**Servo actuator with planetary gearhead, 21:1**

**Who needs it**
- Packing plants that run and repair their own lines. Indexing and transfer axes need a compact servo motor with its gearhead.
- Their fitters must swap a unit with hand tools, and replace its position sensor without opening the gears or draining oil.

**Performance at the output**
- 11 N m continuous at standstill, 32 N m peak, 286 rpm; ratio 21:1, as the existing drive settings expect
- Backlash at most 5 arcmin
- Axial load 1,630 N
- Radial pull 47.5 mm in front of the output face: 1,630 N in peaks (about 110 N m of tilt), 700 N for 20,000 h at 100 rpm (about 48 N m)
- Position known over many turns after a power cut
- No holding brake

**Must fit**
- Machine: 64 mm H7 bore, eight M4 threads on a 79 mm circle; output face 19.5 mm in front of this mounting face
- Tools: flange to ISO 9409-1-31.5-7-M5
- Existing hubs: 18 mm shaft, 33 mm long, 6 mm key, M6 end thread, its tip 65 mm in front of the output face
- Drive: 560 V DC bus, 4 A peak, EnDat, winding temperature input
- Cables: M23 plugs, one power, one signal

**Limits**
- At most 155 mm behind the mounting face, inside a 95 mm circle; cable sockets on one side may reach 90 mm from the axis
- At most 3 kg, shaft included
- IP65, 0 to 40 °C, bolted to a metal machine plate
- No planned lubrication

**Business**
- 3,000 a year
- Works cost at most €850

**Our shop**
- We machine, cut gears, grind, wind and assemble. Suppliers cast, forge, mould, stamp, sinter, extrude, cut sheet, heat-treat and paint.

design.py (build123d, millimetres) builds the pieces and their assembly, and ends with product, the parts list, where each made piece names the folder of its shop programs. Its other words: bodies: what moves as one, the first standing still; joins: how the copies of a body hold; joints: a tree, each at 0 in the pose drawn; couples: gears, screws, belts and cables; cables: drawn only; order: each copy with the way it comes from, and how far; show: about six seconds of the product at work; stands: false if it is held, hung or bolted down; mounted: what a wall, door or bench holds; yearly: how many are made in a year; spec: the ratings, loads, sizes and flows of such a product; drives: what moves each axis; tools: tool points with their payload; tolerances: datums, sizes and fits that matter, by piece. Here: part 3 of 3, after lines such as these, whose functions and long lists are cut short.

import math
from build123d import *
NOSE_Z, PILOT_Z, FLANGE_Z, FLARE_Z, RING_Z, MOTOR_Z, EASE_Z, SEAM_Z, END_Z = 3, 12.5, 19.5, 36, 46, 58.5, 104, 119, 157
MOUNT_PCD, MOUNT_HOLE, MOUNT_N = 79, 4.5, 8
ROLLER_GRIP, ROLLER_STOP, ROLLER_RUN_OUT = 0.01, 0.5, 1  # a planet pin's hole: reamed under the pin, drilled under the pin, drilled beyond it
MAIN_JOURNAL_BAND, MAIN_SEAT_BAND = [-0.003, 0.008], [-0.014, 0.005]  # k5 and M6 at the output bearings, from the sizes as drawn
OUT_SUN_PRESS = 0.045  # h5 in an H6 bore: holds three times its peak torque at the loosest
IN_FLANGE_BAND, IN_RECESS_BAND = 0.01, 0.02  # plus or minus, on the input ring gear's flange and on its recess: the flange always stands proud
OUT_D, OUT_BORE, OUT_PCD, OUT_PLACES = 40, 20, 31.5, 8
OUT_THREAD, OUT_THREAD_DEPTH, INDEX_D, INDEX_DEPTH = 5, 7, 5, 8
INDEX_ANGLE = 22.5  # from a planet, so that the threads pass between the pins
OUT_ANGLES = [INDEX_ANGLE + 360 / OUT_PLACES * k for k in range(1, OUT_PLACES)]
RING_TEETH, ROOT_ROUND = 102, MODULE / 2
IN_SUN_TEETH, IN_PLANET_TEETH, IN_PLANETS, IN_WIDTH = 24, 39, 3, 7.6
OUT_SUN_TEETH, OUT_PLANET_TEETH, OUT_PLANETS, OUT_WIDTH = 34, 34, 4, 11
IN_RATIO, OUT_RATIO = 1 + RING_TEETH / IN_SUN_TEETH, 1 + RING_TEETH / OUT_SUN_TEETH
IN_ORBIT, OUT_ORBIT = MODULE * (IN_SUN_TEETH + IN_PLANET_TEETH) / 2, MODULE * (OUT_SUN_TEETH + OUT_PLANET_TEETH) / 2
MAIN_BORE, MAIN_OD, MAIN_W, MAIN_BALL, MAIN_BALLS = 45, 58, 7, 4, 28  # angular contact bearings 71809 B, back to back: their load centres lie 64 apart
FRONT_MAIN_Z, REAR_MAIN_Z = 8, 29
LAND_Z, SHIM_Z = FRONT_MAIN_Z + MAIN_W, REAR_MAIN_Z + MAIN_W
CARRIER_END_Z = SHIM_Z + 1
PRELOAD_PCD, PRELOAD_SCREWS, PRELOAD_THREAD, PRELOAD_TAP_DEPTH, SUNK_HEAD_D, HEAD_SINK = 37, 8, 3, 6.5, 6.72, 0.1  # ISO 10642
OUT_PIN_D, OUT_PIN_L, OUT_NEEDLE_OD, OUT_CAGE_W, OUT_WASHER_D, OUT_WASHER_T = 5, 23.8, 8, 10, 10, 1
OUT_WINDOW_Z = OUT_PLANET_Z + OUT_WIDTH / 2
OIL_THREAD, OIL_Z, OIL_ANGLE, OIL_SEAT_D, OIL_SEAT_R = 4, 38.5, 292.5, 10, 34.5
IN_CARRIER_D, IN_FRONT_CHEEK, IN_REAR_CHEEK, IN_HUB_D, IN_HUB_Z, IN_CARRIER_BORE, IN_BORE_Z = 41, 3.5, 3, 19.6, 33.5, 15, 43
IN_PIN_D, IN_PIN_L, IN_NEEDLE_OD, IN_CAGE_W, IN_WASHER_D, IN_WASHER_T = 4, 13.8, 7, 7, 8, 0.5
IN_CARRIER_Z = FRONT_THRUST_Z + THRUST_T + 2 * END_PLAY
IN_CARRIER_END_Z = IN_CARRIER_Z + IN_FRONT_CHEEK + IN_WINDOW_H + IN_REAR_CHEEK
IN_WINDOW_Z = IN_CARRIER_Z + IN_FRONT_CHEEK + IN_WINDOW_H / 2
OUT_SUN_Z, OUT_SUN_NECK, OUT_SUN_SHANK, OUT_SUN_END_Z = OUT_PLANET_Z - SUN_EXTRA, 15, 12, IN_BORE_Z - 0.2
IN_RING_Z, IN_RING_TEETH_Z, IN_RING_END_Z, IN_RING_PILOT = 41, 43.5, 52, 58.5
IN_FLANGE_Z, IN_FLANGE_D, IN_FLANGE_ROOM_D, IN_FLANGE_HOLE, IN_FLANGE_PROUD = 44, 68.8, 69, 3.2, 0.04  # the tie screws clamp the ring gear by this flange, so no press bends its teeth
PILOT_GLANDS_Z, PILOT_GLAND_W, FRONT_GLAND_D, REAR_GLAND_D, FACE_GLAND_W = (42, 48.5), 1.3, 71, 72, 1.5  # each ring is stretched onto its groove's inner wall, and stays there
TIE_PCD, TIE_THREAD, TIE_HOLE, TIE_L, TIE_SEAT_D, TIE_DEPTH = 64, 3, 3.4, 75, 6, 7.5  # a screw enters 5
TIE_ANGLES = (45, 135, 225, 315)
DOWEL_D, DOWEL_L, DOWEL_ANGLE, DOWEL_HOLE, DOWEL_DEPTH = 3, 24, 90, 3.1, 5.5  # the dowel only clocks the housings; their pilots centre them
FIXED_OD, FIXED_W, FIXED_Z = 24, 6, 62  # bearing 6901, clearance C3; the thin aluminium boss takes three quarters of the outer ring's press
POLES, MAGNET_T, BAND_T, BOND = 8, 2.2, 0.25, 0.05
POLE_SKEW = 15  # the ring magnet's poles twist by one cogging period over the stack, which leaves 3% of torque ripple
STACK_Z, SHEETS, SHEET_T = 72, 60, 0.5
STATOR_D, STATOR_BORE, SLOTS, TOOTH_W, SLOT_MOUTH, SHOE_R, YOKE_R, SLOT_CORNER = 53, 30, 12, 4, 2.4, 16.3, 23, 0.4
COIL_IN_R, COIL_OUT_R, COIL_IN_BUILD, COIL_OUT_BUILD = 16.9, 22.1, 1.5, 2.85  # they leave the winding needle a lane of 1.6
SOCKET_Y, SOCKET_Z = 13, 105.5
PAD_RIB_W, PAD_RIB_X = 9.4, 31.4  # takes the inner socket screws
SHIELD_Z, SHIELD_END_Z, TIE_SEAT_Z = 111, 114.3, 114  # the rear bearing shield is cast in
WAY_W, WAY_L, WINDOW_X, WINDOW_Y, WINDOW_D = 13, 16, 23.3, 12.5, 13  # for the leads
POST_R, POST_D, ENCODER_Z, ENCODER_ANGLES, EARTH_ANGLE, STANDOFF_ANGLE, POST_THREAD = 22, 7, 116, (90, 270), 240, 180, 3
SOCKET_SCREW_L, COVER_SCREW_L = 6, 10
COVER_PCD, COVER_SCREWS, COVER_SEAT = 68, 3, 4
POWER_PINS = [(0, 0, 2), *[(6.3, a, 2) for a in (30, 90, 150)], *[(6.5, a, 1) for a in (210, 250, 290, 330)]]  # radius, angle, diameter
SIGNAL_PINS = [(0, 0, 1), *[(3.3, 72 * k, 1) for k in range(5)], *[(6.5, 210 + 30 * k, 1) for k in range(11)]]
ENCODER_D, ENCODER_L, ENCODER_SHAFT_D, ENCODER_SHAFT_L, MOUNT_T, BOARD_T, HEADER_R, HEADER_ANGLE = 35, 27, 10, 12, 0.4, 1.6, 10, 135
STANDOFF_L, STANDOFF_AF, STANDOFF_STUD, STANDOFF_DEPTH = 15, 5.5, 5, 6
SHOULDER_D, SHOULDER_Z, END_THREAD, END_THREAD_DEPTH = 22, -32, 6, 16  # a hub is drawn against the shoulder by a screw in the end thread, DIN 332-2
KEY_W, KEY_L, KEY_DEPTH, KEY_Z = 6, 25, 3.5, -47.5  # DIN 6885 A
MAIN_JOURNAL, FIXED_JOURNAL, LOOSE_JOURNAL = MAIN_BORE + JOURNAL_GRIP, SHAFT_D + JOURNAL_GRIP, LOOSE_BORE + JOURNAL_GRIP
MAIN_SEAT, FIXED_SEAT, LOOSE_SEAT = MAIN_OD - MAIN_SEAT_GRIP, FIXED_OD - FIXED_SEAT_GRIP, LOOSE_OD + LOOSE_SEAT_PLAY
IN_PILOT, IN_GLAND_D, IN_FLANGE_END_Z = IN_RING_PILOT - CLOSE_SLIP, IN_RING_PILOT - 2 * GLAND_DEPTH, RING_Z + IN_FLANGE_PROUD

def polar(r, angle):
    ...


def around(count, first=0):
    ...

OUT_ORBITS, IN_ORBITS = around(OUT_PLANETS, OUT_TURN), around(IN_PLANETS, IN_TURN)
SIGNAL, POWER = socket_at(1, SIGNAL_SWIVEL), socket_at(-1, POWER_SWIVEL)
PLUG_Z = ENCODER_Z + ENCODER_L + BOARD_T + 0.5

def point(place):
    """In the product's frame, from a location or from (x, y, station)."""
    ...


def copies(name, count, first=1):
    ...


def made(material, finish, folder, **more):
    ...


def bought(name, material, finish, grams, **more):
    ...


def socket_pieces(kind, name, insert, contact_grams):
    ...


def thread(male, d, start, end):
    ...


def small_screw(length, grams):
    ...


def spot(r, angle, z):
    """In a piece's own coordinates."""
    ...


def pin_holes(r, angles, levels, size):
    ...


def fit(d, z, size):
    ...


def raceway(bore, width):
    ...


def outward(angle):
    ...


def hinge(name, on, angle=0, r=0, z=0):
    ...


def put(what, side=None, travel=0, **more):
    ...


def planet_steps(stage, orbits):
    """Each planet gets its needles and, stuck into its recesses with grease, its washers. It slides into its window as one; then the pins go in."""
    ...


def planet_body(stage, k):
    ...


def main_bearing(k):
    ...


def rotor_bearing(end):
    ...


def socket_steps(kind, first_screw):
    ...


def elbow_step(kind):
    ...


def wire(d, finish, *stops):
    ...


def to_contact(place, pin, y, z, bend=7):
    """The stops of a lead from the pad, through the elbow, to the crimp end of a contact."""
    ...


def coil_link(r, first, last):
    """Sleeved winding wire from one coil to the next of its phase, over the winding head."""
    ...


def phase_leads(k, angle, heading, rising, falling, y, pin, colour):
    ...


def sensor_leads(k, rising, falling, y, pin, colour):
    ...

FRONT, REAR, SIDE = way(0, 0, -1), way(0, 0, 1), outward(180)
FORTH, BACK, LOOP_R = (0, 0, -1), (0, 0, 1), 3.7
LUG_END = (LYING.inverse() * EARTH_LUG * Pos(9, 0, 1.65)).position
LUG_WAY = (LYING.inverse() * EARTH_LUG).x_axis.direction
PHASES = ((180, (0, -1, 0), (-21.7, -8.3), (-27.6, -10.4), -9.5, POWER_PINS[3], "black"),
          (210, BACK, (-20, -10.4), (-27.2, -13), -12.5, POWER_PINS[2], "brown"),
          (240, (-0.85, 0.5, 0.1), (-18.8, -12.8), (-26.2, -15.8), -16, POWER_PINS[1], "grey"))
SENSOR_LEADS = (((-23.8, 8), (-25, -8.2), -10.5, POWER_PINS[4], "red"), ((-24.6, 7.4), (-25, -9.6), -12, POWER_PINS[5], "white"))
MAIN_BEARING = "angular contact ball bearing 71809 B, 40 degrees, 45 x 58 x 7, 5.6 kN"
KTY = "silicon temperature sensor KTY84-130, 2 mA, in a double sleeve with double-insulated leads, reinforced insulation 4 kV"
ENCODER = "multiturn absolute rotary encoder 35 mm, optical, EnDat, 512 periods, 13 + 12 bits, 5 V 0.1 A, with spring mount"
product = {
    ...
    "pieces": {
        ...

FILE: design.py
        "Coil insulator": made("PPS-GF40", "#e8e2cf plastic", "coil_insulator"),
        "Motor housing": made("aluminium A380", "cast aluminium", "motor_housing"),
        "Connector plate": made("stainless steel 304", "stainless steel", "connector_plate"),
        "Cover": made("aluminium A380", "cast aluminium", "cover"),
        "Cover gasket": made("rubber EPDM", "black rubber", "cover_gasket"),
        "Shaft adapter": made("steel C45", "bright steel", "shaft_adapter"),
        "Output bearing outer ring": bought(MAIN_BEARING, "bearing steel", "ground steel", 17),
        "Output bearing inner ring": bought(MAIN_BEARING, "bearing steel", "ground steel", 14),
        "Output bearing balls": bought(MAIN_BEARING, "steel balls in a cage", "bright steel", 8),
        "Front rotor bearing outer ring": {"bought": "BEARING 6901"},
        "Front rotor bearing inner ring": {"bought": "BEARING 6901"},
        "Rear rotor bearing outer ring": {"bought": "BEARING 608"},
        "Rear rotor bearing inner ring": {"bought": "BEARING 608"},
        "Output needle cage": bought("needle roller and cage bearing K5x8x10", "bearing steel", "bright steel", 1.3),
        "Input needle cage": bought("needle roller and cage bearing K4x7x7", "bearing steel", "bright steel", 0.7),
        "Output planet pin": bought("needle roller 5 x 23.8 G2 (0/-0.002), hardened bearing steel, DIN 5402-3", "hardened steel", "ground steel", 3.7),
        "Input planet pin": bought("needle roller 4 x 13.8 G2 (0/-0.002), hardened bearing steel, DIN 5402-3", "hardened steel", "ground steel", 1.4),
        "Output planet washer": bought("shim ring 5 x 10 x 1, hardened steel, DIN 988", "hardened steel", "blackened steel", 0.46),
        "Input planet washer": bought("shim ring 4 x 8 x 0.5, hardened steel, DIN 988", "hardened steel", "blackened steel", 0.15),
        "Front thrust washer": bought("shim ring 20 x 28 x 0.5, hardened steel, DIN 988", "hardened steel", "blackened steel", 1.2),
        "Rear thrust washer": bought("shim ring 25 x 35 x 1, hardened steel, DIN 988", "hardened steel", "blackened steel", 3.7),
        "Output seal": bought("rotary shaft seal 50 x 60 x 4, type A, fkm", "rubber FKM", "#4a3028 rubber", 6),
        "Input seal": bought("rotary shaft seal 12 x 22 x 4, type A, fkm", "rubber FKM", "#4a3028 rubber", 2.5),
        "Centre cap": bought("rubber-covered end cap VK 20 x 4, nbr", "rubber NBR", "black rubber", 2.5),
        "Preload screw": {"bought": "ISO10642 M3x8"},
        "Oil plug": {"bought": "ISO7380 M4x6"},
        "Oil plug ring": bought("flat sealing ring DIN 7603 4 x 8 x 1, copper, for M4", "copper", "copper", 0.3),
        "Pilot O-ring": {"bought": "ORING 56x1"},
        "Front face O-ring": {"bought": "ORING 69x1"},
        "Rear face O-ring": {"bought": "ORING 70x1"},
        "Rear bearing O-ring": {"bought": "ORING 22x1"},
        "Body dowel": {"bought": "ISO2338 3x24"},
        "Bore circlip": bought("bore circlip DIN 472 24 x 1.2, groove 25.2 x 1.3", "spring steel", "blackened spring steel", 1.4, flexible=True),
        "Shaft circlip": bought("shaft circlip DIN 471 12 x 1, groove 11.5 x 1.1", "spring steel", "blackened spring steel", 0.5, flexible=True),
        "Wave washer": bought("wave spring washer for bearing 608, 21.6 x 17.8 x 0.3, 30 N", "spring steel", "bright steel", 0.28, flexible=True),
        "Magnet": bought(f"radially oriented ring magnet NdFeB N38UH, 24.1 x 28.5 x 30, {POLES} poles skewed {POLE_SKEW} degrees", "neodymium", "nickel", 41),
        "Rotor band": bought("glass-fibre banding tape in epoxy, 0.25 thick", "glass fibre", "#c9c08a plastic", 1.3),
        "Slot liner": bought("aramid paper slot liner 0.2, class F", "aramid paper", "#efe6c8 paper", 0.16),
        "Slot wedge": bought("aramid paper slot wedge and phase separator 0.25, class F", "aramid paper", "#efe6c8 paper", 0.14),
        "Coil": bought("motor winding of enamelled copper wire 0.265, 112 turns, class F, 560 V 1.1 A", "copper", "copper", 4.9),
        "Temperature sensor": bought(KTY, "glass", "black plastic", 0.02),
        "Sensor sleeve": bought(KTY, "aramid paper and polyester film", "#efe6c8 paper", 0.03),
        "Tie screw": {"bought": "ISO4762 M3x75"},
        "Encoder case": bought(ENCODER, "aluminium", "aluminium", 70),
        "Encoder shaft": bought(ENCODER, "stainless steel", "bright steel", 5.5),
        "Encoder board": bought(ENCODER, "FR4", "green", 6),
        "Encoder plug": bought("keyed 15-way crimp plug for the encoder's header", "PA6-GF30", "black plastic", 0.8),
        "Encoder shaft screw": {"bought": "ISO4762 M3x12"},
        "Encoder mount screw": {"bought": "ISO7380 M3x5"},
        "Standoff": bought("male-female hexagon standoff M3 x 15 + 5, 5.5 across flats, brass", "brass", "nickel", 3.3,
                           threads=[thread(True, POST_THREAD, 0, -STANDOFF_STUD), thread(False, POST_THREAD, STANDOFF_L, STANDOFF_L - STANDOFF_DEPTH)]),
        "Plate screw": {"bought": "ISO7380 M3x6"},
        "Phase connector": bought("keyed 3-way panel connector with crimp pins, 3 mm pitch, 600 V 5 A", "PA6 V0", "black plastic", 1),
        "Phase plug": bought("keyed 3-way latching plug with crimp contacts, 3 mm pitch, 600 V 5 A", "PA6 V0", "black plastic", 0.7),
        "Sensor connector": bought("keyed 2-way panel connector with crimp pins, 3 mm pitch, 600 V 5 A", "PA6 V0", "black plastic", 0.7),
        "Sensor plug": bought("keyed 2-way latching plug with crimp contacts, 3 mm pitch, 600 V 5 A", "PA6 V0", "black plastic", 0.5),
        "Earth lug": bought("bare crimp ring terminal M3, 0.5-1.5 mm2", "copper, tinned", "tin", 0.42),
        "Earth lock washer": bought("spring lock washer M3, DIN 127 B, 3.1 x 6.2 x 0.8", "spring steel", "zinc steel", 0.11),
        "Earth screw": {"bought": "ISO7380 M3x6"},
        **socket_pieces("Signal", "M23 angled swivel signal connector, 17 pins, 125 V 7 A, IP67", "#1f4a2c plastic", 3.1),
        **socket_pieces("Power", "M23 angled swivel power connector, 4 + 4 pins, 630 V 30 A, IP67", "#7a1e12 plastic", 3.8),
        "Socket screw": small_screw(SOCKET_SCREW_L, 0.4),
        "Cover screw": small_screw(COVER_SCREW_L, 0.5),
        "Warning label": bought("self-adhesive hot-surface label, triangle", "PET", "#f2c811 plastic", 0.02),
        "Rating plate": bought("self-adhesive foil rating plate 32 x 18", "PET", "#d8dadc plastic", 0.1),
        "Index dowel": {"bought": "ISO2338 5x12"},
        "Adapter screw": {"bought": "ISO4762 M5x14"},
        "Key": bought("parallel key DIN6885 A 6 x 6 x 25, steel C45", "steel C45", "bright steel", 6.7),
    },
    # The planet pins set the centre distances of the meshes; their holes are held in both cheeks
    "tolerances": {
        "Output carrier": {
            "datums": [spot(OUT_ORBIT, 45, CARRIER_END_Z), spot(MAIN_JOURNAL / 2, 45, LAND_Z), spot(OUT_ORBIT - (OUT_PIN_D - ROLLER_GRIP) / 2, 0, SHIM_Z - 2)],
            "features": [*pin_holes(OUT_ORBIT, around(OUT_PLANETS), (LAND_Z, SHIM_Z), "H6"), *pin_holes(OUT_PCD / 2, [INDEX_ANGLE], [INDEX_DEPTH / 2], "H7"),
                         fit(MAIN_JOURNAL, LAND_Z, MAIN_JOURNAL_BAND)]},
        "Output planet": raceway(OUT_NEEDLE_OD, OUT_WIDTH),
        "Input planet": raceway(IN_NEEDLE_OD, IN_WIDTH),
        "Output sun": {"features": [fit(OUT_SUN_SHANK + OUT_SUN_PRESS, IN_CARRIER_Z - OUT_SUN_Z, "h5")]},
        "Input carrier": {
            "datums": [spot(IN_HUB_D / 2 - 2, 0, IN_HUB_Z - IN_CARRIER_Z), spot(OUT_SUN_SHANK / 2, 0, 0), spot(IN_ORBIT, 0, IN_FRONT_CHEEK / 2)],
            "features": [*pin_holes(IN_ORBIT, around(IN_PLANETS), (IN_FRONT_CHEEK / 2, IN_CARRIER_END_Z - IN_REAR_CHEEK / 2 - IN_CARRIER_Z), "H6"), fit(OUT_SUN_SHANK, 0, "H6")]},
        "Gear housing": {
            "datums": [spot(TIE_PCD / 2, 0, IN_FLANGE_Z - NOSE_Z), spot(MAIN_SEAT / 2, 0, REAR_MAIN_Z + MAIN_W / 2 - NOSE_Z), spot(TIE_PCD / 2, DOWEL_ANGLE, IN_FLANGE_Z - DOWEL_DEPTH / 2 - NOSE_Z)],
            "features": [{"at": spot(FRONT_GLAND_D / 2, 0, RING_Z - NOSE_Z), "place": IN_RECESS_BAND},
                         *[fit(MAIN_SEAT, z + MAIN_W / 2 - NOSE_Z, MAIN_SEAT_BAND) for z in (FRONT_MAIN_Z, REAR_MAIN_Z)]]},
        "Input ring gear": {
            "datums": [spot(TIE_PCD / 2, 0, IN_FLANGE_Z - IN_RING_Z), spot(IN_PILOT / 2, 0, IN_RING_END_Z - 1 - IN_RING_Z), spot(TIE_PCD / 2, DOWEL_ANGLE, IN_FLANGE_Z + 1 - IN_RING_Z)],
            "features": [{"at": spot(TIE_PCD / 2, 0, IN_FLANGE_END_Z - IN_RING_Z), "place": IN_FLANGE_BAND}]},
    },
    "bodies": {
        "frame": ["Gear housing-1"],
        "output": ["Output carrier-1", *copies("Output bearing inner ring", 2), "Bearing shim-1", "Preload ring-1", *copies("Preload screw", PRELOAD_SCREWS), "Front thrust washer-1",
                   "Centre cap-1", *copies("Output planet pin", OUT_PLANETS), "Shaft adapter-1", "Index dowel-1", *copies("Adapter screw", len(OUT_ANGLES)), "Key-1"],
        **{f"output planet {k}": planet_body("Output", k) for k in range(1, OUT_PLANETS + 1)},
        "input carrier": ["Input carrier-1", "Output sun-1", "Rear thrust washer-1", *copies("Input planet pin", IN_PLANETS)],
        **{f"input planet {k}": planet_body("Input", k) for k in range(1, IN_PLANETS + 1)},
        "rotor": ["Rotor shaft-1", "Input sun-1", "Magnet-1", "Rotor band-1", "Front rotor bearing inner ring-1", "Rear rotor bearing inner ring-1",
                  "Shaft circlip-1", "Encoder shaft-1", "Encoder shaft screw-1"],
    },

    # Every screw gets thread lock but the earth screw, which has its lock washer; none is listed
    "joins": [
        *[[pin, "Output carrier-1", "press"] for pin in copies("Output planet pin", OUT_PLANETS)],
        *[[pin, "Input carrier-1", "press"] for pin in copies("Input planet pin", IN_PLANETS)],
        ["Output sun-1", "Input carrier-1", "press"], ["Input sun-1", "Rotor shaft-1", "press"], ["Front rotor bearing outer ring-1", "Intermediate ring-1", "press"],
        *[[ring, "Output carrier-1", "press"] for ring in copies("Output bearing inner ring", 2)],
        *[[ring, "Gear housing-1", "press"] for ring in copies("Output bearing outer ring", 2)],
        ["Output seal-1", "Gear housing-1", "press"], ["Input seal-1", "Intermediate ring-1", "press"], ["Centre cap-1", "Output carrier-1", "press"],
        *[[f"{end} rotor bearing inner ring-1", "Rotor shaft-1", "press"] for end in ("Front", "Rear")], ["Body dowel-1", "Intermediate ring-1", "press"],
        ["Index dowel-1", "Shaft adapter-1", "press"], ["Key-1", "Shaft adapter-1", "press"], ["Encoder plug-1", "Encoder board-1", "press"],
        *[[f"{kind} connector-1", other, "snap"] for kind in ("Phase", "Sensor") for other in ("Connector plate-1", f"{kind} plug-1")],
        ["Magnet-1", "Rotor shaft-1", "glue"], ["Rotor band-1", "Magnet-1", "glue"],
        *[[f"Lamination-{k}", f"Lamination-{k + 1}", "glue"] for k in range(1, SHEETS)],  # baking varnish
        *[[sheet, "Motor housing-1", "glue"] for sheet in copies("Lamination", SHEETS)],  # cured hot, so that the housing shrinks onto the bond
        ["Coil insulator-1", "Lamination-1", "glue"], ["Coil insulator-2", f"Lamination-{SHEETS}", "glue"],  # the stator is impregnated with resin
        *[[f"Coil-{k}", other, "glue"] for k in range(1, SLOTS + 1) for other in ("Coil insulator-2", f"Slot liner-{k}")],
        *[[f"Slot wedge-{k}", f"Slot liner-{k}", "glue"] for k in range(1, SLOTS + 1)],
        ["Sensor sleeve-1", "Coil-7", "glue"], ["Warning label-1", "Motor housing-1", "glue"], ["Rating plate-1", "Motor housing-1", "glue"],
    ],
    # Each socket's elbow swivels stiffly on its base and is set once; both stand fixed as set
    "joints": [
        hinge("output", "frame", z=OUT_WINDOW_Z),
        *[hinge(f"output planet {k}", "output", a, OUT_ORBIT, OUT_WINDOW_Z) for k, a in enumerate(OUT_ORBITS, 1)],
        hinge("input carrier", "frame", z=IN_CARRIER_Z),
        *[hinge(f"input planet {k}", "input carrier", a, IN_ORBIT, IN_WINDOW_Z) for k, a in enumerate(IN_ORBITS, 1)],
        hinge("rotor", "frame", z=FIXED_Z + FIXED_W / 2),
    ],
    "couples": [
        *[{"follows": f"output planet {k}", "drive": "output", "ratio": -RING_TEETH / OUT_PLANET_TEETH, "between": [f"Output planet-{k}", "Gear housing-1"]} for k in range(1, OUT_PLANETS + 1)],
        {"follows": "input carrier", "drive": "output", "ratio": OUT_RATIO, "between": ["Output sun-1", "Output planet-1"]},
        *[{"follows": f"input planet {k}", "drive": "input carrier", "ratio": -RING_TEETH / IN_PLANET_TEETH, "between": [f"Input planet-{k}", "Input ring gear-1"]} for k in range(1, IN_PLANETS + 1)],
        {"follows": "rotor", "drive": "input carrier", "ratio": IN_RATIO, "between": ["Input sun-1", "Input planet-1"]},
    ],
    # The motor gives 0.7 N m at stall and 1.9 N m at peak, and runs to 6000 rpm; this build has no brake.
    "drives": [{"joint": "output", "by": ["Coil-1", "Magnet-1"], "rated": 11, "peak": 32, "speed": 6000 * 6 / (IN_RATIO * OUT_RATIO), "brake": False}],
    "tools": [{"on": "Output carrier-1", "at": point((0, 0, 0)), "payload_kg": 166}],  # not a load to lift: the 1630 N that the output bearings bear along the axis
    # Power: the cabinet's drive gives three phases from its 560 V DC bus, 1.1 A at stall and 3.2 A at peak, to the power socket's pins 1, 4 and 3, rated 30 A.
    #   Three 0.25 mm2 leads run to the 3-way plug, rated 5 A, and on to the first coils; each phase runs through four coils to the star point. Pin 2 goes to the earth screw on the shield.
    #   Pins A and B feed the KTY sensor with 2 mA through the 2-way plug, for the drive's thermal trip. C and D are for a brake and stay free.
    # Signal: the drive gives 5 V, 0.1 A to the signal socket's pins 7 and 10, with sense on 1 and 4; clock, data and two sine tracks share the 12-core cable to the encoder's plug.
    # Fuses, current limit and the stop button's safe torque off are the drive's, in the cabinet. No wire crosses the joint.
    "cables": [
        *[lead for k, phase in enumerate(PHASES) for lead in phase_leads(k, *phase)],
        *[coil_link(COIL_IN_R + 0.7 + 1.1 * k, angle + 90 * n, angle + 90 * (n + 1)) for k, (angle, *_) in enumerate(PHASES) for n in range(3)],
        coil_link(COIL_OUT_R - 0.8, 90, 120), coil_link(COIL_OUT_R - 0.8, 120, 150),  # star point
        *[lead for k, route in enumerate(SENSOR_LEADS) for lead in sensor_leads(k, *route)],
        wire(1.4, "#9bbf2a plastic", (tuple(LUG_END), tuple(LUG_WAY)), ((LUG_END.X - 4.2, -15.4, SHIELD_END_Z - 1), FORTH), ((-PAD_RIB_X, -14.3, SOCKET_Z - 0.5), (-1, 0, 0)),
             *to_contact(POWER, POWER_PINS[0], -14.3, SOCKET_Z - 0.5)),
        wire(3.2, "grey plastic", ((*polar(HEADER_R + 2.5, HEADER_ANGLE), PLUG_Z + 4.5), (*polar(1, HEADER_ANGLE), 0)), ((*polar(HEADER_R + 14.5, HEADER_ANGLE), PLUG_Z - 7.5), (0, 0, -1)),
             ((-WINDOW_X + 1.5, WINDOW_Y, SOCKET_Z + 9.5), (0, 0, -1)), ((-WINDOW_X - 10.5, SOCKET_Y, SOCKET_Z - 2.5), (-1, 0, 0)), *to_contact(SIGNAL, SIGNAL_PINS[0], SOCKET_Y, SOCKET_Z - 2.5, 12)),
    ],
    "order": [
        put("Gear housing-1"),
        {"group": "output stage", "steps": [put("Output carrier-1"), put(main_bearing(1), REAR, 36), *planet_steps("Output", OUT_ORBITS)]},
        put("@output stage", FRONT, 45), put(main_bearing(2), REAR, 22), put("Bearing shim-1", REAR, 15), put("Preload ring-1", REAR, 15), put(copies("Preload screw", PRELOAD_SCREWS), REAR, 18),
        put("Output seal-1", FRONT, 12), put("Centre cap-1", FRONT, 12),
        # From here on the gearhead stands output down, so that each washer lies in its recess or on its pilot.
        {"group": "ring gear", "steps": [put("Input ring gear-1"), put("Pilot O-ring-1", FRONT, 5), put("Pilot O-ring-2", REAR, 8)]},
        put("@ring gear", REAR, 12), put("Front thrust washer-1", REAR, 15),
        {"group": "input stage", "steps": [put("Input carrier-1"), put("Output sun-1", FRONT, 15), *planet_steps("Input", IN_ORBITS)]},
        put("@input stage", REAR, 42), put("Rear thrust washer-1", REAR, 5),
        # The motor is built with its mouth up. A mandrel in the rotor's rear thread leads it through the stator, and holds it until the tie screws are in.
        {"group": "motor", "steps": [
            put("Motor housing-1"), put("Rear bearing O-ring-1", FRONT, 55), put("Wave washer-1", FRONT, 58),
            {"group": "stator", "steps": [
                put("Lamination-1"), *[put(sheet, REAR, 5) for sheet in copies("Lamination", SHEETS - 1, 2)], put("Coil insulator-1", FRONT, 6), put("Coil insulator-2", REAR, 6),
                put(copies("Slot liner", SLOTS), REAR, 42), put(copies("Coil", SLOTS), in_place="wound"), put(copies("Slot wedge", SLOTS), REAR, 42),
                put(["Temperature sensor-1", "Sensor sleeve-1"], REAR, 6)]},
            put("@stator", FRONT, 55),
            {"group": "rotor", "steps": [  # balanced to G2.5 with putty on the core's ends once it is banded; the putty is no piece
                put("Rotor shaft-1"), put("Magnet-1", FRONT, 52), put("Rotor band-1", in_place="wound"), put(rotor_bearing("Rear"), REAR, 22),
                {"group": "front shield", "steps": [put("Intermediate ring-1"), put("Body dowel-1", REAR, 28), put(rotor_bearing("Front"), REAR, 12), put("Bore circlip-1", REAR, 6)]},
                put("@front shield", FRONT, 22), put("Shaft circlip-1", FRONT, 20), put("Input seal-1", FRONT, 18), put("Input sun-1", FRONT, 22),
                put("Front face O-ring-1", FRONT, 8), put("Rear face O-ring-1", REAR, 70)]},
            put("@rotor", FRONT, 70)]},
        put("@motor", REAR, 18), put(copies("Tie screw", len(TIE_ANGLES)), REAR, 85),
        # Each socket comes with its leads crimped and its plug on; they are fed in through the pad and the shield's window.
        *socket_steps("Signal", 1), *socket_steps("Power", 5), elbow_step("Signal"), elbow_step("Power"),
        put("Earth lug-1", REAR, 10), put("Earth lock washer-1", REAR, 10), put("Earth screw-1", REAR, 15), put("Standoff-1", REAR, 12),
        put(["Encoder case-1", "Encoder shaft-1", "Encoder board-1"], REAR, 20), put("Encoder shaft screw-1", REAR, 35), put(copies("Encoder mount screw", 2), REAR, 40),
        # The stator's leads, with their pins crimped on, have come straight through the shield's windows; they click into the two connectors.
        put("Connector plate-1", REAR, 20), put("Plate screw-1", REAR, 25), put(["Phase connector-1", "Sensor connector-1"], REAR, 25),
        put(["Phase plug-1", "Sensor plug-1"], REAR, 12), put("Encoder plug-1", REAR, 8),
        put("Cover gasket-1", REAR, 38), put("Cover-1", REAR, 40), put(copies("Cover screw", COVER_SCREWS), REAR, 45),
        # After a leak test the gearhead gets its synthetic oil of grade 220 through the port; the oil is no piece
        put("Oil plug ring-1", outward(OIL_ANGLE), 10), put("Oil plug-1", outward(OIL_ANGLE), 12), put("Warning label-1", outward(90), 8), put("Rating plate-1", outward(310), 8),
        {"group": "adapter", "steps": [put("Shaft adapter-1"), put("Index dowel-1", REAR, 10), put("Key-1", outward(270), 8)]},
        put("@adapter", FRONT, 12), put(copies("Adapter screw", len(OUT_ANGLES)), FRONT, 20),
    ],
    "show": [{"move": {"output": 90}, "seconds": 1}, {"move": {"output": 180}, "seconds": 1}, {"move": {"output": 360}, "seconds": 1.5, "steady": True}, {"move": {"output": 0}, "seconds": 2.5}],
    "stands": False,
    "mounted": ["Gear housing-1"],
    "spec": {
        "grams": 2200 + 230,
        "volts": 560, "ip": 65,
        "mates": [["Gear housing-1", f"PCD {MOUNT_PCD}"], ["Output carrier-1", f"PCD {OUT_PCD}"], ["Shaft adapter-1", f"M{END_THREAD}"]],
        "loads": [{"joint": "output", "newton_metres": 32}, {"on": "Output carrier-1", "newtons": 1630, "way": REAR},
                  {"on": "Shaft adapter-1", "newtons": 1630, "way": [0, 0, -1], "at": point((0, 0, KEY_Z))}],  # the peak tilt of 110 N m; the bearings last 20 000 h at 100 rpm under 48 N m
    },
}
